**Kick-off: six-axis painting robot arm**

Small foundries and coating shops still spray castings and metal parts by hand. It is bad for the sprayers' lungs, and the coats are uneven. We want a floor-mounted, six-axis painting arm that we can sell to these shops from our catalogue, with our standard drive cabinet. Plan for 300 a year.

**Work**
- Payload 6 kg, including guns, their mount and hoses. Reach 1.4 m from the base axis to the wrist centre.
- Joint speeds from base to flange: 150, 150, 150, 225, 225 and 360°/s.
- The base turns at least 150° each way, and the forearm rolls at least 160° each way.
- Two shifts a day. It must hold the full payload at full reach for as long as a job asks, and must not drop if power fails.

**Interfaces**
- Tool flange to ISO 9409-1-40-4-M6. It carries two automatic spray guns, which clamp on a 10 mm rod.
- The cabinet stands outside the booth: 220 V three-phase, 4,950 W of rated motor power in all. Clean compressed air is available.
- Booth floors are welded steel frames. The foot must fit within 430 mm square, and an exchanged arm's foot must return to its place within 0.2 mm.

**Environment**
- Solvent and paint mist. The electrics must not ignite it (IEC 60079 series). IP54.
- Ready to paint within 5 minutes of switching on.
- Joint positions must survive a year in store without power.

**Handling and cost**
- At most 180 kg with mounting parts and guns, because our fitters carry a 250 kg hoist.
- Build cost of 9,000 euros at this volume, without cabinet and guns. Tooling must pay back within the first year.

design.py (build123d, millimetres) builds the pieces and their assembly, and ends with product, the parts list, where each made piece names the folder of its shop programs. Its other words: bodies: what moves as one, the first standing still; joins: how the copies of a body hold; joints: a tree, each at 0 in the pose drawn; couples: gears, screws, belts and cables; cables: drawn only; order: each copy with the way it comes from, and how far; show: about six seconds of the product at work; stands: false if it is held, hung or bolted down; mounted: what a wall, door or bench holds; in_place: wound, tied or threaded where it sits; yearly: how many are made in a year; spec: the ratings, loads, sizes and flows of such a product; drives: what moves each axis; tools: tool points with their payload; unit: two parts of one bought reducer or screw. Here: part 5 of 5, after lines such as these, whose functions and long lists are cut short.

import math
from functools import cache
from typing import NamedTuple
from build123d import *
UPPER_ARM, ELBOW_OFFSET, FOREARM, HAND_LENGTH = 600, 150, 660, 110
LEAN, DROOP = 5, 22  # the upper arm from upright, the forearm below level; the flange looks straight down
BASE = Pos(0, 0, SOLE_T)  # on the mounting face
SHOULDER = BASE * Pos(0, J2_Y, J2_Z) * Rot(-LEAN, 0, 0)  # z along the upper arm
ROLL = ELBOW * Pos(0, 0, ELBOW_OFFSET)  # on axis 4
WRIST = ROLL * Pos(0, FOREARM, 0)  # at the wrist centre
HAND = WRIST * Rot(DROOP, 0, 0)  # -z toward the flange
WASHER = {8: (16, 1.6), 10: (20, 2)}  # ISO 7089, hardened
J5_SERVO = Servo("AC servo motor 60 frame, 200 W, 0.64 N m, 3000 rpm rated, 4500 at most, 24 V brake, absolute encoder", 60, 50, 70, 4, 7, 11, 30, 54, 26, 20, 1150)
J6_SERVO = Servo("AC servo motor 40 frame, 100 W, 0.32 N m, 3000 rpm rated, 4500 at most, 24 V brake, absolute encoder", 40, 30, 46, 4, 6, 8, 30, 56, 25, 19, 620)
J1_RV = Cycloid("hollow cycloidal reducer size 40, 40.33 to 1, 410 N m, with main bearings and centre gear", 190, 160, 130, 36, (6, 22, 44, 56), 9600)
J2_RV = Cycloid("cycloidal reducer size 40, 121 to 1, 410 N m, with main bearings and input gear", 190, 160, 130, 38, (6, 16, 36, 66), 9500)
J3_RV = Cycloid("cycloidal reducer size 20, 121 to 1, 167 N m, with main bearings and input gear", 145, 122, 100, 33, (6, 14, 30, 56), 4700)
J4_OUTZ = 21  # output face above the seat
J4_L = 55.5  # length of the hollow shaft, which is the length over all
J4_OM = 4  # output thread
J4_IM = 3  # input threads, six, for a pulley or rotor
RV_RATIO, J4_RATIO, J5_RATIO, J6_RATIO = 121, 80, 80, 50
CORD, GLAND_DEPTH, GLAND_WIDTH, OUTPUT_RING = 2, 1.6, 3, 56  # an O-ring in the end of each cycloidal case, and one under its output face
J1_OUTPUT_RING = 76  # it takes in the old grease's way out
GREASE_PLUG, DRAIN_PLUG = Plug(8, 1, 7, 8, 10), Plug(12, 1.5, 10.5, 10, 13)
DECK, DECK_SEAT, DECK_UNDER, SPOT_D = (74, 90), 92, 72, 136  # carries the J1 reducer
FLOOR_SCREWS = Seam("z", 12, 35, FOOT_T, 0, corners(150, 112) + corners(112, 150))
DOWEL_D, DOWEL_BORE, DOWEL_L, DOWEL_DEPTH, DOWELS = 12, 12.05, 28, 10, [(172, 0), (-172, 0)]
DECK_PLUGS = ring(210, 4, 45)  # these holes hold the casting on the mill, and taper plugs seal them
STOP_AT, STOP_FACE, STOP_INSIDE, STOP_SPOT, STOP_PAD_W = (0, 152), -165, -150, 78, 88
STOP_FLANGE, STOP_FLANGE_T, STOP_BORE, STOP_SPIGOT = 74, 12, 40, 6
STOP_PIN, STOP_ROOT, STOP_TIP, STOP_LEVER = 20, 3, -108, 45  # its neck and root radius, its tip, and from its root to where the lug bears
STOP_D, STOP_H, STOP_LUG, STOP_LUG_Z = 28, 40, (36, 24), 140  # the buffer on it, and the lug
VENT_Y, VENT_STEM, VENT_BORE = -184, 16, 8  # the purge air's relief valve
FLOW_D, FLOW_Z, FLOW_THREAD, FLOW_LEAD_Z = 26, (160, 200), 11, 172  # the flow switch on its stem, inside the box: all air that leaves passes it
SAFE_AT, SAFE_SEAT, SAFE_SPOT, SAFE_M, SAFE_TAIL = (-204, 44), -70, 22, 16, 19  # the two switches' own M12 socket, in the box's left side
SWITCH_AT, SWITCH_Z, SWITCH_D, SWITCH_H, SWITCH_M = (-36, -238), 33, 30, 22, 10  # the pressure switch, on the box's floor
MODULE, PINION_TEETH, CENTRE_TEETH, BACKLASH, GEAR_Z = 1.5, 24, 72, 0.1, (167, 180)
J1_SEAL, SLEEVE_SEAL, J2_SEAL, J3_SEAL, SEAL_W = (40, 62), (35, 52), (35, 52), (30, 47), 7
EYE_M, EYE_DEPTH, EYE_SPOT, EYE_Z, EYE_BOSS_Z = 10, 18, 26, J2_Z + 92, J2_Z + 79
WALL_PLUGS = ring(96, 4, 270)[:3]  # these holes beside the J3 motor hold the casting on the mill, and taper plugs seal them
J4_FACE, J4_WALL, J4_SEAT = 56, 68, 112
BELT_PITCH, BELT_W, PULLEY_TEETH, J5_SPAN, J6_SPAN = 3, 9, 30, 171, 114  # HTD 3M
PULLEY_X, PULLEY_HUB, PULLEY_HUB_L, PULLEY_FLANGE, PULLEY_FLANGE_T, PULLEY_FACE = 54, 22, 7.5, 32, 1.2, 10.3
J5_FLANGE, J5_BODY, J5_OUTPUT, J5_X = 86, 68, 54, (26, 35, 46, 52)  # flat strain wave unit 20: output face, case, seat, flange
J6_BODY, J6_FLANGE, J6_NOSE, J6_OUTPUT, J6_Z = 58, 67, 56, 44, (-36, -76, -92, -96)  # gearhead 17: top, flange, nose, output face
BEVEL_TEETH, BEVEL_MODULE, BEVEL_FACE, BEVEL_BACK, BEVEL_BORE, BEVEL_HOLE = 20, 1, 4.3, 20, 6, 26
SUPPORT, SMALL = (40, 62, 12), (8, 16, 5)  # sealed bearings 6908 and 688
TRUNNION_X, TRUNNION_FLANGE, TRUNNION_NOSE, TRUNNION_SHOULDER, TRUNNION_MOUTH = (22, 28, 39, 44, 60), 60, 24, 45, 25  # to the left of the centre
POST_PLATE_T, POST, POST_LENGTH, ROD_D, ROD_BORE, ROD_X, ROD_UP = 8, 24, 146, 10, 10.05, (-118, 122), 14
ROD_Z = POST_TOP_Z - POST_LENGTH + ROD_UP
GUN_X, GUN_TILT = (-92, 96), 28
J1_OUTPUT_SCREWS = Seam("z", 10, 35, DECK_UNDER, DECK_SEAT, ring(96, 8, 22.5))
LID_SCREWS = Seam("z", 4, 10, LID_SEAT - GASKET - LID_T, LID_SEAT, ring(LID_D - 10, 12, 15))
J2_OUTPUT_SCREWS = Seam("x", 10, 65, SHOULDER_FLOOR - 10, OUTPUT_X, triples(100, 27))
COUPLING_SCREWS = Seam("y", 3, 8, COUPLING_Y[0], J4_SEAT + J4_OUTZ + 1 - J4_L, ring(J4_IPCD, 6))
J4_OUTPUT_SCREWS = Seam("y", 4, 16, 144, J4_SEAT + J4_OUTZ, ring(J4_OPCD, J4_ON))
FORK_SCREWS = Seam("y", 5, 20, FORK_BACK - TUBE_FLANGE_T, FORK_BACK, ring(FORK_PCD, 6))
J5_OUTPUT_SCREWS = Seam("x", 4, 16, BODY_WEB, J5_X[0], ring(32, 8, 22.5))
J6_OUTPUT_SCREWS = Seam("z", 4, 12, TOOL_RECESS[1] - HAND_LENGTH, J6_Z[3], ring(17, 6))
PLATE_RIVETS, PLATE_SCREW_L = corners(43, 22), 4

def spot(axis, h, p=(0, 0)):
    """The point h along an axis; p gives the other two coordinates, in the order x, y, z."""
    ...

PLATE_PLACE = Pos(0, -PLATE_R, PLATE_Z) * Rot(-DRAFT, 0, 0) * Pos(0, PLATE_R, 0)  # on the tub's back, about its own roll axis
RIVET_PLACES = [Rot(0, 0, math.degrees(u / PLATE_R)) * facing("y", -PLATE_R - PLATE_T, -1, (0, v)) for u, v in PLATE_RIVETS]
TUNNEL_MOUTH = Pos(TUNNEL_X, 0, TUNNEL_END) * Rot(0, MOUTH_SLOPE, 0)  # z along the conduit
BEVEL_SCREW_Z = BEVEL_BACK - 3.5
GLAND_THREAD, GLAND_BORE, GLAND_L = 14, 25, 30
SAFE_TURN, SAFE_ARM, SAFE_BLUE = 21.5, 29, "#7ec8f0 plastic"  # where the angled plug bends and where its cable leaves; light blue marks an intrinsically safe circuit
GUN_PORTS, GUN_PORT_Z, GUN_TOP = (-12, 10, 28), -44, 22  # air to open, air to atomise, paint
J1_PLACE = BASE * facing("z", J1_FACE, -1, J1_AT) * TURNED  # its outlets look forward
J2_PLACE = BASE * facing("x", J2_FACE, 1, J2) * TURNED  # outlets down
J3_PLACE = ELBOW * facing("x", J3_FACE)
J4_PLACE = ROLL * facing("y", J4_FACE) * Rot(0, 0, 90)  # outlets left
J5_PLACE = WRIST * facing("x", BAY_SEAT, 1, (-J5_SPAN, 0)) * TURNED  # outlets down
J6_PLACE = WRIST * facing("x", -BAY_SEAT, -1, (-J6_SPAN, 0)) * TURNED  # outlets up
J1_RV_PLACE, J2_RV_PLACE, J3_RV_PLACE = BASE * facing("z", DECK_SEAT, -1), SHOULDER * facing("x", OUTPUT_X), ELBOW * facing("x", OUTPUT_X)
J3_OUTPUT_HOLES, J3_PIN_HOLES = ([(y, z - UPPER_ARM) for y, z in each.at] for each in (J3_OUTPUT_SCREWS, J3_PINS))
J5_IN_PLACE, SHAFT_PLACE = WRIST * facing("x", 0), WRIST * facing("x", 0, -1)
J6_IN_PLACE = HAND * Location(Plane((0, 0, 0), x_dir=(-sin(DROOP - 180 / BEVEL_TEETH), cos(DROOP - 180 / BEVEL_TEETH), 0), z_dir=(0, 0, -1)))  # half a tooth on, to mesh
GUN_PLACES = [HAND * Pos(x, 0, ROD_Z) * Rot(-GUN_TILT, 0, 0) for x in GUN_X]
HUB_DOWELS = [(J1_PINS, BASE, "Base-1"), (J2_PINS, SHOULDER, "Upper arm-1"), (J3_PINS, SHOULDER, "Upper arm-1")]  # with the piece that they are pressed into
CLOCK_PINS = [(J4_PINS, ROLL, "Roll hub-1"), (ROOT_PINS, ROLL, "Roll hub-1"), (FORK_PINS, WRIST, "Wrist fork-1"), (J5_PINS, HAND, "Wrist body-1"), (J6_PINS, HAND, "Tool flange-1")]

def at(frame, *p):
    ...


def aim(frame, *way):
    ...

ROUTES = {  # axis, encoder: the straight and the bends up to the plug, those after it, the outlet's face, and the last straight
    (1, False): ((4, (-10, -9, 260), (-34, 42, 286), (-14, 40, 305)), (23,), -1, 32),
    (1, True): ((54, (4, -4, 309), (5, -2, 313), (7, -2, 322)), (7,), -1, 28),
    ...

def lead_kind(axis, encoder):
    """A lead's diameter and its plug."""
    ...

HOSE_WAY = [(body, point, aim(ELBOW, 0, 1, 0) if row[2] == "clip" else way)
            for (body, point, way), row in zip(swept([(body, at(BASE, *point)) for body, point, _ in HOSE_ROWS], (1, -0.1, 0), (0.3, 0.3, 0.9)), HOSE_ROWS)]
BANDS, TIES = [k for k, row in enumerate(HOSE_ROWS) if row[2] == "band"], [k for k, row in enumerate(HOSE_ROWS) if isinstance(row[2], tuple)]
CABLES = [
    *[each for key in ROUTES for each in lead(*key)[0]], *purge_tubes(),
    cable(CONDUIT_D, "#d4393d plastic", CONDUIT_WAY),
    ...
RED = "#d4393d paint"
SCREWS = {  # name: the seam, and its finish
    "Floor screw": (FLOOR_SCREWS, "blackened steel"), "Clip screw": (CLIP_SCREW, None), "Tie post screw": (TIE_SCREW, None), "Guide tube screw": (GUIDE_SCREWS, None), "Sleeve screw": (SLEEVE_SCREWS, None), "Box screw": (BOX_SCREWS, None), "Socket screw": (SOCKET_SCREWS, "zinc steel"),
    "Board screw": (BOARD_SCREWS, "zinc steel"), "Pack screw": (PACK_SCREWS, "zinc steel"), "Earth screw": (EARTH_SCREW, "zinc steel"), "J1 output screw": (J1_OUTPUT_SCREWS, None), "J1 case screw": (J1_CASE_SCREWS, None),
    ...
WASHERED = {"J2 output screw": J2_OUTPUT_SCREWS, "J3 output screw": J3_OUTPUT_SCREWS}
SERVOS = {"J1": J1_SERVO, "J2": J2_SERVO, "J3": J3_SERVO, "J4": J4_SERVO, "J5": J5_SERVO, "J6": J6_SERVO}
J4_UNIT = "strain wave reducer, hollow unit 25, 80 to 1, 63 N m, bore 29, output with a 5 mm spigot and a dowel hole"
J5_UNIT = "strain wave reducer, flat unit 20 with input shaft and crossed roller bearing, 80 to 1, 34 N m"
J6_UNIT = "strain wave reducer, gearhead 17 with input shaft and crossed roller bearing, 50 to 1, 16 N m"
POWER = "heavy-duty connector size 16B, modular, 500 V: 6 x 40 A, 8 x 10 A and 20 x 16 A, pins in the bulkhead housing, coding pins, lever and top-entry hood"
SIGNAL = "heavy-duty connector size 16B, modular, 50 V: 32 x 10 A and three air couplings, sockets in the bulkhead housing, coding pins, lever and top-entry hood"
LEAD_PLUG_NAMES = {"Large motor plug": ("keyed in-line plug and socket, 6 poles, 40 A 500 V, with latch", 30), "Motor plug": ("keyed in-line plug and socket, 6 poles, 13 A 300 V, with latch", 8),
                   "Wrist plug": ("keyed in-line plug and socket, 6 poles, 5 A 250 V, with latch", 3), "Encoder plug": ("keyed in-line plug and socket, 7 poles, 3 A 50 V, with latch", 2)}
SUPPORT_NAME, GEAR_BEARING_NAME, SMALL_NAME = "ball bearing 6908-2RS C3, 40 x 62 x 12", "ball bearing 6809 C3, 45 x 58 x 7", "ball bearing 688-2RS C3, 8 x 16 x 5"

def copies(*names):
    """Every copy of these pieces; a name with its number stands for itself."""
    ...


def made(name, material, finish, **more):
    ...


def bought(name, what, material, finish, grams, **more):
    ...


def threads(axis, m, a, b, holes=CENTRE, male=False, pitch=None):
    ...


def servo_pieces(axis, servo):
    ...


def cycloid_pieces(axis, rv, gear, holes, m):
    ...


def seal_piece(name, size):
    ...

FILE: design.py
def washered_piece(name, seam):
    return bought(name, f"socket head screw M{seam.m} x {seam.length}, class 12.9, with captive hardened washer {WASHER[seam.m][0]} x {WASHER[seam.m][1]}", "alloy steel", RED, 0.0062 * seam.m ** 2 * (seam.length + 2.4 * seam.m),
                  threads=threads("z", seam.m, 2 * seam.m + 12 - seam.length, -seam.length, male=True))


def plug_piece(name, plug, grams):
    return bought(name, f"taper screw plug DIN906 M{plug.d}x{plug.pitch}, steel, hexagon socket {plug.d // 2}", "steel", RED, grams, threads=threads("z", plug.d, 0, -plug.length, male=True, pitch=plug.pitch))


def pulley_piece(name, bore, flanges):
    return bought(name, f"timing pulley HTD 3M, {PULLEY_TEETH} teeth, 9 mm belt, {flanges} flanges, bore {bore}", "aluminium 6061", "aluminium", 24, threads=threads("x", 4, bore / 2, PULLEY_HUB / 2, [(0, PULLEY_HUB_L / 2)]))


def belt_piece(name, span):
    length = 2 * span + PULLEY_TEETH * BELT_PITCH
    return bought(name, f"timing belt HTD 3M, 9 wide, endless, {length} long, {length // BELT_PITCH} teeth", "rubber", "black rubber", length / 50, flexible=True)


PIECES = {}
for entry in (
    made("Sole plate", "mild steel S235", "dark grey paint"), made("Base", "ductile iron", RED), made("Turret", "ductile iron", RED),
    *[made(name, "aluminium A356", RED) for name in ("Connector box", "Hood", "Shoulder cap", "Upper arm", "Elbow housing", "Elbow cap", "Rear cover", "Forearm", "Wrist fork", "Belt cover")],
    *[made(name, "aluminium 6061-T6", RED) for name in ("Conduit clamp", "Roll hub", "Wrist body")],
    *[made(name, "aluminium 6061-T6", "aluminium") for name in ("Post plate", "Gun post", "Motor hub")], made("Coupling disc", "acetal (POM)", "white plastic"),
    *[made(name, "rubber NBR", "black rubber") for name in ("Box gasket", "Hood gasket", "Shoulder cap gasket", "Elbow cap gasket", "Rear cover gasket", "Belt cover gasket", "Base cover gasket", "Battery lid gasket", "Fork grommet")],
    *[made(name, "steel C45", "blackened steel") for name in ("J4 coupling", "Trunnion", "Bearing carrier", "Bevel shaft", "Bearing spacer", "Pulley spacer", "Pinion washer", "Cable sleeve")],
    *[made(name, "mild steel S235", "zinc steel") for name in ("J5 motor plate", "J6 motor plate", "Base cover")],
    made("J1 pinion", "case-hardening steel 16MnCr5", "bright steel"), made("Tool flange", "stainless steel 303", "stainless steel"), made("Gun rod", "stainless steel 304", "stainless steel"),
    made("Stop pin", "alloy steel 42CrMo4", "blackened steel"), made("Guide tube", "acetal (POM)", "white plastic"), made("Battery lid", "aluminium 5052-H32", RED), made("Rating plate", "aluminium 5052-H32", "aluminium"), made("Backup board", "FR4", "green"),
    *[servo_pieces(axis, servo) for axis, servo in SERVOS.items()],
    cycloid_pieces("J1", J1_RV, "centre gear", J1_OUTPUT_SCREWS.at, 10), cycloid_pieces("J2", J2_RV, "input gear", J2_OUTPUT_SCREWS.at, 10), cycloid_pieces("J3", J3_RV, "input gear", J3_OUTPUT_HOLES, 8),
    bought("J4 reducer case", J4_UNIT, "alloy steel", "grey steel", 1428),
    bought("J4 reducer output", J4_UNIT, "bearing steel", "bright steel", 420, threads=threads("z", J4_OM, J4_OUTZ, J4_OUTZ - 1.5 * J4_OM, J4_OUTPUT_SCREWS.at)),
    bought("J4 reducer input", J4_UNIT, "alloy steel", "bright steel", 200, threads=threads("z", J4_IM, J4_OUTZ + 1 - J4_L, J4_OUTZ + 5.5 - J4_L, COUPLING_SCREWS.at)),
    bought("J5 reducer case", J5_UNIT, "alloy steel", "grey steel", 380), bought("J5 reducer input", J5_UNIT, "alloy steel", "bright steel", 65),
    bought("J5 reducer output", J5_UNIT, "bearing steel", "bright steel", 270, threads=threads("x", 4, J5_X[0], J5_X[0] + 11, J5_OUTPUT_SCREWS.at)),
    bought("J6 reducer case", J6_UNIT, "aluminium", RED, 330), bought("J6 reducer input", J6_UNIT, "alloy steel", "bright steel", 70),
    bought("J6 reducer output", J6_UNIT, "bearing steel", "bright steel", 380, threads=threads("z", 4, J6_Z[3], J6_Z[3] + 10, J6_OUTPUT_SCREWS.at)),
    seal_piece("Sleeve seal", SLEEVE_SEAL), seal_piece("J1 shaft seal", J1_SEAL), seal_piece("J2 shaft seal", J2_SEAL), seal_piece("J3 shaft seal", J3_SEAL),
    pulley_piece("J5 motor pulley", J5_SERVO.shaft, "two"), pulley_piece("J6 motor pulley", J6_SERVO.shaft, "two"), pulley_piece("Pulley", SMALL[0], "no"), belt_piece("J5 belt", J5_SPAN), belt_piece("J6 belt", J6_SPAN),
    bought("Bevel gear", "mitre gear module 1, 20 teeth, hardened, bore 6", "steel", "blackened steel", 18, threads=threads("x", 3, BEVEL_BORE / 2, 8, [(0, BEVEL_SCREW_Z)])),
    bought("Support bearing inner ring", SUPPORT_NAME, "bearing steel", "bright steel", 40), bought("Support bearing outer ring", SUPPORT_NAME, "bearing steel", "bright steel", 72),
    bought("Gear bearing inner ring", GEAR_BEARING_NAME, "bearing steel", "bright steel", 15), bought("Gear bearing outer ring", GEAR_BEARING_NAME, "bearing steel", "bright steel", 25),
    bought("Shaft bearing inner ring", SMALL_NAME, "bearing steel", "bright steel", 1.5), bought("Shaft bearing outer ring", SMALL_NAME, "bearing steel", "bright steel", 2.5),
    bought("Circlip", "shaft circlip DIN 471 40 x 1.75", "spring steel", "blackened steel", 6, flexible=True),
    bought("Stop buffer", f"polyurethane bush {STOP_PIN} x {STOP_D} x {STOP_H}, 90 Shore A", "rubber", "yellow rubber", 24), bought("V-ring", "V-ring seal VL-250, FKM, bore 225 before it is stretched on", "rubber FKM", "black rubber", 45),
    bought("Hub dowel", "hardened diamond locating pin 8 x 20, press-fit shank 8 m6, head 7.95", "hardened steel", "bright steel", 6.7), bought("Clock pin", "hardened dowel pin ISO 8734 4 x 10", "hardened steel", "bright steel", 1),
    *[washered_piece(name, seam) for name, seam in WASHERED.items()], *[bought(name, what, "plastic", "black plastic", grams) for name, (what, grams) in LEAD_PLUG_NAMES.items()],
    bought("J1 output O-ring", f"O-ring FKM {J1_OUTPUT_RING - CORD} x {CORD}", "rubber FKM", "black rubber", 1.4),
    bought("Output O-ring", f"O-ring FKM {OUTPUT_RING - CORD} x {CORD}", "rubber FKM", "black rubber", 1), bought("Sleeve O-ring", "O-ring FKM 32 x 1.5", "rubber FKM", "black rubber", 0.4),
    plug_piece("Grease plug", GREASE_PLUG, 2.4), plug_piece("Fixture plug", GREASE_PLUG, 2.4), plug_piece("Drain plug", DRAIN_PLUG, 7),
    bought("Harness clip", "rubber-lined P-clip DIN 3016, 28 mm, 15 wide, M6", "steel", "zinc steel", 16), bought("Tie post", "aluminium spacer 6.4 x 12 x 30", "aluminium", "aluminium", 6.5),
    bought("Hose clip", "rubber-lined P-clip DIN 3016, 22 mm, 15 wide, M6", "steel", "zinc steel", 13), bought("Wear ring", "rubber wear ring for 32 mm corrugated conduit, 40 x 24", "rubber", RED, 14),
    bought("Purge valve", "relief valve with spark arrester for a purged housing, opens at 2 kPa, M12 x 1.5", "brass", RED, 18, threads=threads("z", 12, 0, -VENT_STEM, male=True, pitch=1.5)),
    bought("Flow switch", "air flow switch Ex ia, closes over 50 l/min, 8 V 3 mA, potted lead, M12 x 1.5", "brass", "brass", 110, threads=threads("z", 12, 0, -FLOW_THREAD, pitch=1.5)),
    bought("Interlock socket", "circular connector M12 A, 4 pins, panel, front mount, 250 V, 4 A", "brass", "nickel", 21, threads=threads("z", SAFE_M, 0, 4 - SAFE_TAIL, male=True, pitch=1.5) + threads("z", 12, 4, -5, pitch=1)),
    bought("Interlock plug", "circular cable plug M12 A, 4 pins, angled, 250 V, 4 A, light blue", "PA6", SAFE_BLUE, 23, threads=threads("z", 12, 4, -4.5, male=True, pitch=1)),
    bought("Pressure switch", "differential pressure switch Ex ia, 0.5 kPa, 8 V 3 mA, M10", "stainless steel", "stainless steel", 60, threads=threads("z", SWITCH_M, 0, -10, male=True)),
    bought("Conduit gland", "conduit gland M32 x 1.5 for 32 mm corrugated conduit", "PA6", RED, 45, threads=threads("z", 32, 0, -GLAND_THREAD, male=True)),
    *[bought(f"{use} {half}", what, "aluminium", "grey paint", grams) for use, what in (("Power", POWER), ("Signal", SIGNAL)) for half, grams in (("socket", 260), ("plug", 340))],
    bought("Battery pack", "lithium battery pack 3.6 V 5.2 Ah, two ER14505 with their diodes and PTC in a plastic holder, with leads and plug", "plastic", "blue plastic", 55),
    bought("Board spacer", "aluminium spacer 3.2 x 6 x 8", "aluminium", "aluminium", 0.4), bought("Earth lug", "ring terminal M6, 4 mm2", "copper", "tin", 2),
    bought("Spray gun", "automatic air spray gun, 1.0 mm nozzle, for a 10 mm rod", "stainless steel", "dark grey steel", 480, threads=threads("z", 6, GUN_TOP, ROD_D / 2)),
    bought("Hose band", "hook-and-loop hose band 12 wide", "fabric", "black plastic", 2),
    {"Eye hole screw": {"bought": f"ISO4026 M{EYE_M}x10", "finish": RED}, "Plate screw": {"bought": f"ISO7380 M3x{PLATE_SCREW_L}", "finish": "stainless steel"},
     "Base cover screw": {"bought": f"ISO7380 M4x{LID_SCREWS.length}", "finish": "zinc steel"}, "Pulley screw": {"bought": "ISO4026 M4x6"}, "Bevel screw": {"bought": "ISO4026 M3x5"},
     "Coupling screw": {"bought": f"ISO10642 M3x{COUPLING_SCREWS.length}", "finish": "blackened steel"}, "Hub set screw": {"bought": "ISO4026 M3x10"},
     "Rod screw": {"bought": "ISO4026 M6x8"}, "Gun screw": {"bought": "ISO4026 M6x16"}, "Tool screw": {"bought": "ISO10642 M6x16", "finish": "stainless steel"}, "Tool pin": {"bought": "ISO2338 6x12"}, "Foot dowel": {"bought": f"ISO2338 {DOWEL_D}x{DOWEL_L}"}},
    {name: {"bought": f"ISO4762 M{seam.m}x{seam.length}", "finish": finish or "blackened steel"} for name, (seam, finish) in SCREWS.items()},
):
    PIECES |= entry
IN_DECK, IN_WALL = ([f"Fixture plug-{first + k + 1}" for k in range(len(holes))] for first, holes in ((0, DECK_PLUGS), (len(DECK_PLUGS), WALL_PLUGS)))


def motor(axis):
    return [f"{axis} {part}" for part in ("motor", "brake", "encoder")]


def hung(body):
    """The bands on the part of the hoses that goes with a body."""
    return [f"Hose band-{n + 1}" for n, k in enumerate(BANDS) if HOSE_WAY[k][0] == body]


def plugged(*axes):
    """The plugs on these motors' leads."""
    kinds = [lead_kind(*key)[1] for key in ROUTES]
    return [f"{kind}-{kinds[:k + 1].count(kind)}" for k, (kind, (axis, _)) in enumerate(zip(kinds, ROUTES)) if axis in axes]

def pressed_into(seat_):
    """The dowels of a piece."""
    return [f"{name}-{k + 1}" for name, sets in (("Hub dowel", HUB_DOWELS), ("Clock pin", CLOCK_PINS)) for k, piece in enumerate(piece for pins, _, piece in sets for _ in pins.at) if piece == seat_]


def hinge(name, on, moves, frame, axis, limits=None):
    return {"name": name, "type": "hinge", "on": on, "moves": moves, "at": list(frame.position), "axis": list(aim(frame, *axis)), **({"range": limits} if limits else {})}


def put(way, travel, *names):
    return {"put": [name for each in names for name in ([each] if each.startswith("@") else copies(each))], "from": list(way), "travel": travel}


def swung_in(name, frame, seam, lift, aside):
    """Screws that are brought in from the side, because something stands over their heads."""
    return [{"put": [f"{name}-{k + 1}"], "path": [list(aim(frame, *spot(seam.axis, seam.way * lift))), list(aim(frame, *spot(seam.axis, 0, p)).normalized() * aside)]} for k, p in enumerate(seam.at)]


def first(*names):
    return {"put": copies(*names)}


def group(name, *steps):
    return {"group": name, "steps": list(steps)}


def wound(*names):
    return {"put": copies(*names), "in_place": "wound"}


X, Y, Z = Vector(1, 0, 0), Vector(0, 1, 0), Vector(0, 0, 1)
AHEAD = aim(ROLL, 0, 1, 0)


def side_of(place):
    return aim(place, 1, 0, 0)


product = {
    "name": "Six-axis painting robot",
    "yearly": 300,
    "pieces": PIECES,
    "bodies": {
        "base": copies("Sole plate", "Base"),
        "turret": copies("Turret", "J1 reducer case", "J1 O-ring", "J1 case screw", "Sleeve seal", "J1 shaft seal", *motor("J1"), "J1 motor screw", "Grease plug-1", "Grease plug-2", "Tie post-1", "Tie post screw", "Blanking screw", "Hood gasket", "Hood", "Hood screw",
                         "V-ring", "Gear bearing outer ring", "Eye hole screw", *plugged(1, 2),
                         "Rating plate", "Plate screw", "Conduit gland-1", "J2 shaft seal", "J2 O-ring", "J2 reducer case", "J2 case screw", *motor("J2"), "J2 motor screw", "Shoulder cap gasket", "Shoulder cap", "Shoulder cap screw", *hung("turret")),
        "upper arm": copies("Upper arm", "J2 reducer output", "J2 output screw", "Output O-ring", "Grease plug-3", "Grease plug-4", "Conduit clamp", "Clamp screw", "Earth lug-2", "Wear ring", "J3 output screw", "J3 reducer output",
                            *pressed_into("Upper arm-1"), *hung("upper arm")),
        "elbow": copies("Elbow housing", "J3 reducer case", "J3 O-ring", "J3 case screw", "J3 shaft seal", *motor("J3"), "J3 motor screw", "Elbow cap gasket", "Elbow cap", "Elbow cap screw", "Conduit gland-2",
                        "J4 reducer case", "J4 case screw", *motor("J4"), "J4 motor screw", "Grease plug-5", "Guide tube", "Guide tube screw", "Rear cover gasket", "Rear cover", "Rear cover screw",
                        "Tie post-2", "Hose clip", "Hose clip screw", *IN_WALL, *plugged(3, 4), *hung("elbow")),
        "forearm": copies("Forearm", "J4 reducer output", "Roll hub", "J4 output screw", "Forearm screw", "Wrist fork", "Fork grommet", "Fork screw", "J5 reducer case", "J5 case screw", *motor("J5"), "J5 motor plate", "J5 motor screw",
                          "J5 plate screw", *motor("J6"), "J6 motor plate", "J6 motor screw", "J6 plate screw", "J5 belt", "J6 belt", "Belt cover gasket", "Belt cover", "Right cover screw", "Left cover screw",
                          "Bearing carrier", "Carrier screw", "Support bearing outer ring", *pressed_into("Roll hub-1"), *pressed_into("Wrist fork-1"), *plugged(5, 6)),
        "wrist": copies("Wrist body", "J5 reducer output", "J5 output screw", "Trunnion", "Trunnion screw", "Support bearing inner ring", "Circlip", "Shaft bearing outer ring", "J6 reducer case", "J6 case screw",
                        "Grease plug-6", "Grease plug-7", *pressed_into("Wrist body-1")),
        "tool": copies("Tool flange", "J6 reducer output", "J6 output screw", "Tool pin", "Post plate", "Tool screw", "Gun post", "Post screw", "Gun rod", "Rod screw", "Spray gun", "Gun screw",
                       "Earth lug-3", "Post earth screw", *pressed_into("Tool flange-1")),
        "J1 centre gear": copies("J1 centre gear", "Gear bearing inner ring"),
        "J1 rotor": copies("J1 rotor", "J1 pinion", "Pinion washer", "Pinion screw"),
        "J2 rotor": copies("J2 rotor", "J2 input gear", "J2 gear screw"),
        "J3 rotor": copies("J3 rotor", "J3 input gear", "J3 gear screw"),
        "J4 rotor": copies("J4 rotor", "Motor hub", "Hub screw", "Hub set screw", "Coupling disc", "J4 coupling", "Coupling screw", "J4 reducer input"),
        "J5 rotor": copies("J5 rotor", "J5 motor pulley", "Pulley screw-1"),
        "J5 input": copies("J5 reducer input", "Pulley-1", "Pulley screw-3"),
        "J6 rotor": copies("J6 rotor", "J6 motor pulley", "Pulley screw-2"),
        "bevel shaft": copies("Bevel shaft", "Shaft bearing inner ring", "Bearing spacer", "Pulley spacer", "Pulley-2", "Pulley screw-4", "Bevel gear-1", "Bevel screw-1"),
        "J6 input": copies("J6 reducer input", "Bevel gear-2", "Bevel screw-2"),
    },
    "joins": [
        *[[f"{seal}-1", f"{housing}-1", "press"] for seal, housing in (("Sleeve seal", "Turret"), ("J1 shaft seal", "Turret"), ("J2 shaft seal", "Turret"), ("J3 shaft seal", "Elbow housing"))],
        *[[dowel, "Sole plate-1", "press"] for dowel in copies("Foot dowel")], ["Tool pin-1", "Post plate-1", "press"],
        ["Stop buffer-1", "Stop pin-1", "press"], ["V-ring-1", "Turret-1", "press"],
        *[[dowel, piece, "press"] for piece in dict.fromkeys(piece for *_, piece in HUB_DOWELS + CLOCK_PINS) for dowel in pressed_into(piece)],
        ["Gear bearing inner ring-1", "J1 centre gear-1", "press"], ["Support bearing inner ring-1", "Trunnion-1", "press"],
        *[[race, "Bevel shaft-1", "press"] for race in copies("Shaft bearing inner ring")], ["Motor hub-1", "J4 rotor-1", "clamp"],
    ],
    "joints": [
        hinge("J1", "base", "turret", BASE * Pos(0, 0, DECK_SEAT + 30), (0, 0, 1), [-165, 165]),
        hinge("J2", "turret", "upper arm", J2_RV_PLACE, (0, 0, -1), [-80 - LEAN, 140 - LEAN]),  # forward is positive
        hinge("J3", "upper arm", "elbow", J3_RV_PLACE, (0, 0, 1), [DROOP - LEAN - 75, DROOP - LEAN + 80]),  # up is positive
        hinge("J4", "elbow", "forearm", ROLL * Pos(0, J4_SEAT, 0), (0, 1, 0), [-180, 180]),
        hinge("J5", "forearm", "wrist", WRIST, (1, 0, 0), [90 - DROOP - 120, 90 - DROOP + 120]),
        hinge("J6", "wrist", "tool", HAND * Pos(0, 0, J6_Z[2]), (0, 0, 1), [-360, 360]),
        hinge("J1 centre gear", "turret", "J1 centre gear", BASE * Pos(0, 0, GEAR_Z[0]), (0, 0, 1)),
        hinge("J1 rotor", "turret", "J1 rotor", J1_PLACE, (0, 0, -1)),
        hinge("J2 rotor", "turret", "J2 rotor", J2_PLACE, (0, 0, -1)),
        hinge("J3 rotor", "elbow", "J3 rotor", J3_PLACE, (0, 0, 1)),
        hinge("J4 rotor", "elbow", "J4 rotor", J4_PLACE, (0, 0, 1)),
        hinge("J5 input", "forearm", "J5 input", J5_IN_PLACE * Pos(0, 0, J5_X[2]), (0, 0, 1)),
        hinge("J5 rotor", "forearm", "J5 rotor", J5_PLACE, (0, 0, 1)),
        hinge("J6 input", "wrist", "J6 input", HAND * Pos(0, 0, J6_Z[0]), (0, 0, 1)),
        hinge("bevel shaft", "wrist", "bevel shaft", SHAFT_PLACE * Pos(0, 0, TRUNNION_X[2]), (0, 0, 1)),
        hinge("J6 rotor", "forearm", "J6 rotor", J6_PLACE, (0, 0, 1)),
    ],
    "couples": [
        {"follows": "J1 centre gear", "drive": "J1", "ratio": -RV_RATIO * PINION_TEETH / CENTRE_TEETH, "between": ["J1 centre gear-1", "J1 reducer output-1"], "unit": True},
        {"follows": "J1 rotor", "drive": "J1 centre gear", "ratio": -CENTRE_TEETH / PINION_TEETH, "between": ["J1 pinion-1", "J1 centre gear-1"]},
        {"follows": "J2 rotor", "drive": "J2", "ratio": RV_RATIO, "between": ["J2 input gear-1", "J2 reducer output-1"], "unit": True},
        {"follows": "J3 rotor", "drive": "J3", "ratio": -RV_RATIO, "between": ["J3 input gear-1", "J3 reducer output-1"], "unit": True},
        {"follows": "J4 rotor", "drive": "J4", "ratio": -J4_RATIO, "between": ["J4 reducer input-1", "J4 reducer output-1"], "unit": True},
        {"follows": "J5 input", "drive": "J5", "ratio": -J5_RATIO, "between": ["J5 reducer input-1", "J5 reducer output-1"], "unit": True},
        {"follows": "J5 rotor", "drive": "J5 input", "between": ["J5 motor pulley-1", "Pulley-1"], "belt": "J5 belt-1"},
        {"follows": "J6 input", "drive": "J6", "ratio": -J6_RATIO, "between": ["J6 reducer input-1", "J6 reducer output-1"], "unit": True},
        {"follows": "bevel shaft", "drive": "J6 input", "ratio": 1, "between": ["Bevel gear-1", "Bevel gear-2"]},
        {"follows": "J6 rotor", "drive": "bevel shaft", "between": ["J6 motor pulley-1", "Pulley-2"], "belt": "J6 belt-1"},
    ],
    "drives": [  # rated and peak: the lesser of the reducer's rating, and the motor's torque through it
        {"joint": "J1", "by": ["J1 motor-1", "J1 rotor-1"], "rated": 410, "peak": 1030, "speed": 150, "brake": True},
        {"joint": "J2", "by": ["J2 motor-1", "J2 rotor-1"], "rated": 410, "peak": 1030, "speed": 150, "brake": True},
        {"joint": "J3", "by": ["J3 motor-1", "J3 rotor-1"], "rated": 167, "peak": 412, "speed": 150, "brake": True},
        {"joint": "J4", "by": ["J4 motor-1", "J4 rotor-1"], "rated": 60, "peak": 137, "speed": 225, "brake": True},
        {"joint": "J5", "by": ["J5 motor-1", "J5 rotor-1"], "rated": 34, "peak": 74, "speed": 225, "brake": True},
        {"joint": "J6", "by": ["J6 motor-1", "J6 rotor-1"], "rated": 11, "peak": 33, "speed": 360, "brake": True, "with": "J5"},
    ],
    "tools": [{"on": "Tool flange-1", "at": list(at(HAND, 0, 0, -HAND_LENGTH)), "payload_kg": 6}],
    "cables": CABLES,
    "order": [
        group("centre gear", first("J1 centre gear"), put(Z, 15, "Gear bearing inner ring", "Gear bearing outer ring")),
        group("J1 unit", first("J1 reducer case", "J1 reducer output"), put(Z, 35, "@centre gear")),
        group("turret", first("Turret"), put(-Z, 80, "Sleeve seal"), put(-Z, 90, "V-ring"), put(-Z, 30, "J1 O-ring"), put(-Z, 65, "@J1 unit"), put(-Z, 60, "J1 case screw")),
        group("sleeve", first("Cable sleeve"), {"put": copies("Sleeve O-ring"), "in_place": "opened"}),
        group("pedestal", first("Base"), put(Z, 130, "J1 output O-ring"), put(Z, 140, *pressed_into("Base-1")), put(Y, 20, "Drain plug"), put(Z, 140, *IN_DECK),
              put(Z, 140, "@turret"), put(-Z, 120, "J1 output screw"), put(-Z, 240, "@sleeve"), put(-Z, 90, "Sleeve screw"),
              put(-Z, 80, "Harness clip"), put(-Z, 90, "Clip screw"), put(-Z, 20, "Base cover gasket"), put(-Z, 20, "Base cover"), put(-Z, 25, "Base cover screw")),
        group("stop", first("Stop pin"), put(X, 45, "Stop buffer")),
        first("Sole plate"), put(Z, 35, "Foot dowel"), put(Z, 30, "@pedestal"), *swung_in("Floor screw", BASE, FLOOR_SCREWS, 50, 150), put(-X, 90, "@stop"), put(-X, 35, "Stop screw"),
        put(Z, 150, "J1 shaft seal"), put(Z, 130, "Grease plug-1"), put(Z, 130, "Tie post-1"), put(Z, 140, "Tie post screw"),
        group("J1 drive", first(*motor("J1"), "J1 rotor"), put(-Z, 50, "J1 pinion"), put(-Z, 10, "Pinion washer"), put(-Z, 25, "Pinion screw")),
        put(Z, 190, "@J1 drive"), put(Z, 200, "J1 motor screw"),
        put(X, 90, "J2 shaft seal"), put(X, 70, "J2 O-ring"), put(X, 95, "J2 reducer case", "J2 reducer output", "J2 input gear"), put(X, 60, "J2 case screw"),
        put(-X, 210, *motor("J2"), "J2 rotor"), put(-X, 210, "J2 motor screw"), put(X, 70, "J2 gear screw"),
        group("arm", first("Upper arm"), put(-X, 15, "Output O-ring"), put(-X, 20, *pressed_into("Upper arm-1")), put(aim(SHOULDER * TUNNEL_MOUTH, 0, 0, 1), 60, "Wear ring")),
        put(Y, 20, "Grease plug-2"), put(X, 30, "Conduit gland-1"), put(X, 40, "@arm"), put(X, 100, "J2 output screw"),
        group("J4 unit", first("J4 reducer case", "J4 reducer output", "J4 reducer input"), put(-AHEAD, 20, "J4 coupling"), put(-AHEAD, 30, "Coupling screw"), put(-AHEAD, 15, "Coupling disc")),
        group("J4 drive", first(*motor("J4"), "J4 rotor"), put(AHEAD, 20, "Motor hub"), put(X, 40, "Hub screw"), put(side_of(J4_PLACE), 25, "Hub set screw")),
        group("elbow", first("Elbow housing"), put(-X, 160, *IN_WALL), put(X, 80, "J3 shaft seal"), put(X, 60, "J3 O-ring"), put(X, 85, "J3 reducer case", "J3 reducer output", "J3 input gear"), put(X, 55, "J3 case screw"),
              put(-X, 190, *motor("J3"), "J3 rotor"), put(-X, 180, "J3 motor screw"), put(X, 75, "J3 gear screw"), put(AHEAD, 80, "@J4 unit"), put(AHEAD, 45, "J4 case screw"),
              put(-AHEAD, 165, "@J4 drive"), put(-AHEAD, 150, "J4 motor screw"), put(-AHEAD, 240, "Guide tube"), put(-AHEAD, 45, "Guide tube screw"), put(X, 30, "Conduit gland-2"), put(-AHEAD, 20, "Grease plug-5")),
        put(-X, 30, "@elbow"), put(X, 100, "J3 output screw"), put(X, 40, "Grease plug-3", "Grease plug-4"),
        group("roll hub", first("Roll hub"), put(-AHEAD, 15, "Clock pin-1"), put(AHEAD, 15, "Clock pin-2")), put(AHEAD, 30, "@roll hub"), put(AHEAD, 35, "J4 output screw"),
        put(AHEAD, 20, "Forearm"), put(AHEAD, 280, "Forearm screw"),
        group("J5 unit", first("J5 reducer case", "J5 reducer output", "J5 reducer input"), put(X, 30, "Pulley-1"), put(side_of(J5_IN_PLACE), 15, "Pulley screw-3")),
        group("J6 unit", first("J6 reducer case", "J6 reducer output", "J6 reducer input"), put(Z, 20, "Bevel gear-2"), put(side_of(J6_IN_PLACE), 12, "Bevel screw-2")),
        group("bevel shaft", first("Bevel shaft"), put(-X, 60, "Shaft bearing inner ring-1", "Shaft bearing outer ring-1")),
        group("trunnion", first("Trunnion"), put(X, 60, "@bevel shaft"), put(-X, 50, "Bearing spacer"), put(-X, 35, "Shaft bearing inner ring-2", "Shaft bearing outer ring-2"),
              put(X, 20, "Bevel gear-1"), put(side_of(SHAFT_PLACE), 12, "Bevel screw-1"), put(-X, 30, "Pulley spacer"), put(-X, 30, "Pulley-2"), put(side_of(SHAFT_PLACE), 15, "Pulley screw-4")),
        group("J5 drive", first(*motor("J5"), "J5 rotor"), put(X, 40, "J5 motor plate"), put(-X, 105, "J5 motor screw"), put(X, 30, "J5 motor pulley"), put(side_of(J5_PLACE), 15, "Pulley screw-1")),
        group("J6 drive", first(*motor("J6"), "J6 rotor"), put(-X, 40, "J6 motor plate"), put(X, 105, "J6 motor screw"), put(-X, 30, "J6 motor pulley"), put(side_of(J6_PLACE), 15, "Pulley screw-2")),
        group("wrist body", first("Wrist body"), put(X, 20, "Clock pin-4"), put(Y, 15, "Grease plug-6"), put(Z, 15, "Grease plug-7")),
        group("flange", first("Tool flange"), put(Z, 15, "Clock pin-5")),
        group("wrist", first("Wrist fork"), put(-AHEAD, 15, "Clock pin-3"), put(AHEAD, 110, "@wrist body"), put(X, 45, "@J5 unit"), put(X, 30, "J5 case screw"), put(-X, 100, "J5 output screw"),
              put(-X, 60, "@trunnion"), put(-X, 45, "Trunnion screw"), put(-X, 40, "Bearing carrier"), put(-X, 35, "Support bearing inner ring", "Support bearing outer ring"), put(-X, 25, "Circlip"), put(-X, 40, "Carrier screw"),
              put(-Z, 70, "@J6 unit"), put(-Z, 45, "J6 case screw"), put(X, 125, "@J5 drive"), put(X, 30, "J5 plate screw"), put(-X, 125, "@J6 drive"), put(-X, 30, "J6 plate screw"), wound("J5 belt"), wound("J6 belt"),
              put(-Z, 15, "@flange"), put(-Z, 25, "J6 output screw"), put(-AHEAD, 15, "Fork grommet")),
        put(AHEAD, 20, "@wrist"), *swung_in("Fork screw", WRIST, FORK_SCREWS, 25, 200), put(X, 50, "Conduit clamp"), put(X, 20, "Earth lug-2"), put(X, 50, "Clamp screw"),
        *[put(Z, 200, plug) for plug in plugged(2) + plugged(1)], *[put(-AHEAD, 40, plug) for plug in plugged(3, 4)], put(-X, 20, *plugged(5, 6)),
        put(-Y, 15, "Board spacer"), put(-Y, 15, "Backup board"), put(-Y, 25, "Board screw"), put(-Y, 15, "Earth lug-1"), put(-Y, 15, "Earth screw"),
        group("box", first("Connector box"), put(-Y, 25, "Power socket", "Power plug"), put(-Y, 25, "Signal socket", "Signal plug"), put(-Y, 20, "Socket screw"), put(Z, 15, "Purge valve"),
              {"put": copies("Flow switch"), "path": [list(-Z * 12), list(Y * 50)]}, {"put": copies("Pressure switch"), "path": [list(Z * 14), list(Y * 100)]}, put(-X, 25, "Interlock socket")),
        put(-Y, 35, "Box gasket"), put(-Y, 40, "@box"), put(-Y, 130, "Box screw"), put(-X, 15, "Interlock plug"),
        group("battery", first("Battery lid"), put(X, 25, "Battery pack"), put(X, 25, "Pack screw")), put(-X, 15, "Battery lid gasket"), put(-X, 35, "@battery"), put(-X, 25, "Battery lid screw"),
        put(Z, 190, "Hood gasket"), put(Z, 190, "Hood"), put(Z, 130, "Hood screw"), put(Z, 25, "Blanking screw"), put(Z, 20, "Eye hole screw"), put(-Y, 15, "Rating plate"),
        *[put(aim(PLATE_PLACE * place, 0, 0, 1), 12, f"Plate screw-{k + 1}") for k, place in enumerate(RIVET_PLACES)],
        put(-X, 45, "Shoulder cap gasket"), put(-X, 45, "Shoulder cap"), put(-X, 65, "Shoulder cap screw"), put(-X, 20, "Elbow cap gasket"), put(-X, 20, "Elbow cap"), put(-X, 40, "Elbow cap screw"),
        put(-AHEAD, 15, "Rear cover gasket"), put(-AHEAD, 20, "Rear cover"), put(-AHEAD, 35, "Rear cover screw"),
        put(X, 25, "Belt cover gasket-1"), put(X, 25, "Belt cover-1"), put(X, 40, "Right cover screw"), put(-X, 25, "Belt cover gasket-2"), put(-X, 25, "Belt cover-2"), put(-X, 40, "Left cover screw"),
        group("post", first("Gun post"), put(Z, 10, "Post plate"), put(Z, 25, "Post screw"), put(Z, 20, "Tool pin")), put(-Z, 15, "@post"), put(-Z, 25, "Tool screw"),
        put(X, 140, "Gun rod"), put(-Z, 15, "Rod screw"), put(-X, 55, "Spray gun-1"), put(X, 55, "Spray gun-2"), put(aim(GUN_PLACES[0], 0, 0, 1), 25, "Gun screw"),
        put(Y, 15, "Earth lug-3"), put(Y, 20, "Post earth screw"), put(X, 15, "Tie post-2"), put(X, 15, "Hose clip"), put(X, 60, "Hose clip screw"), {"put": copies("Hose band"), "in_place": "tied"},
    ],
    "show": [
        {"move": {"J1": 25, "J2": 12, "J3": 10, "J6": -25}, "seconds": 1},
        {"move": {"J1": -25, "J6": 25}, "seconds": 1.3},
        {"move": {"J2": 28, "J3": 2, "J5": 26}, "seconds": 0.6},
        {"move": {"J1": 25, "J6": -25}, "seconds": 1.3},
        {"move": {"J1": 0, "J2": 20, "J3": 5, "J4": 35, "J5": 122, "J6": 0}, "seconds": 1.2},
        {"move": {"J2": 0, "J3": 0, "J4": 0, "J5": 0}, "seconds": 1.2},
    ],
    "stands": False,
    "mounted": copies("Sole plate"),
    "spec": {
        "grams": 161000,
        "volts": 220, "watts": 4950, "ip": 54, "mates": [["Tool flange-1", "PCD 40"]],
        "loads": [  # the payload at 3 g; J1 run into its stop at peak torque; a hand on a gun
            {"on": "Gun post-1", "newtons": 180, "way": [0, 1, 0], "at": list(at(HAND, 0, 0, ROD_Z))},
            {"on": "Stop pin-1", "newtons": 9100, "way": [0, 1, 0], "at": list(at(BASE, *spot("x", STOP_FACE + STOP_SPIGOT + STOP_LEVER, STOP_AT)))},
            {"on": "Gun rod-1", "newtons": 100, "way": [0, 0, -1], "at": list(at(HAND, GUN_X[1], 0, ROD_Z))},
        ],
    },
}
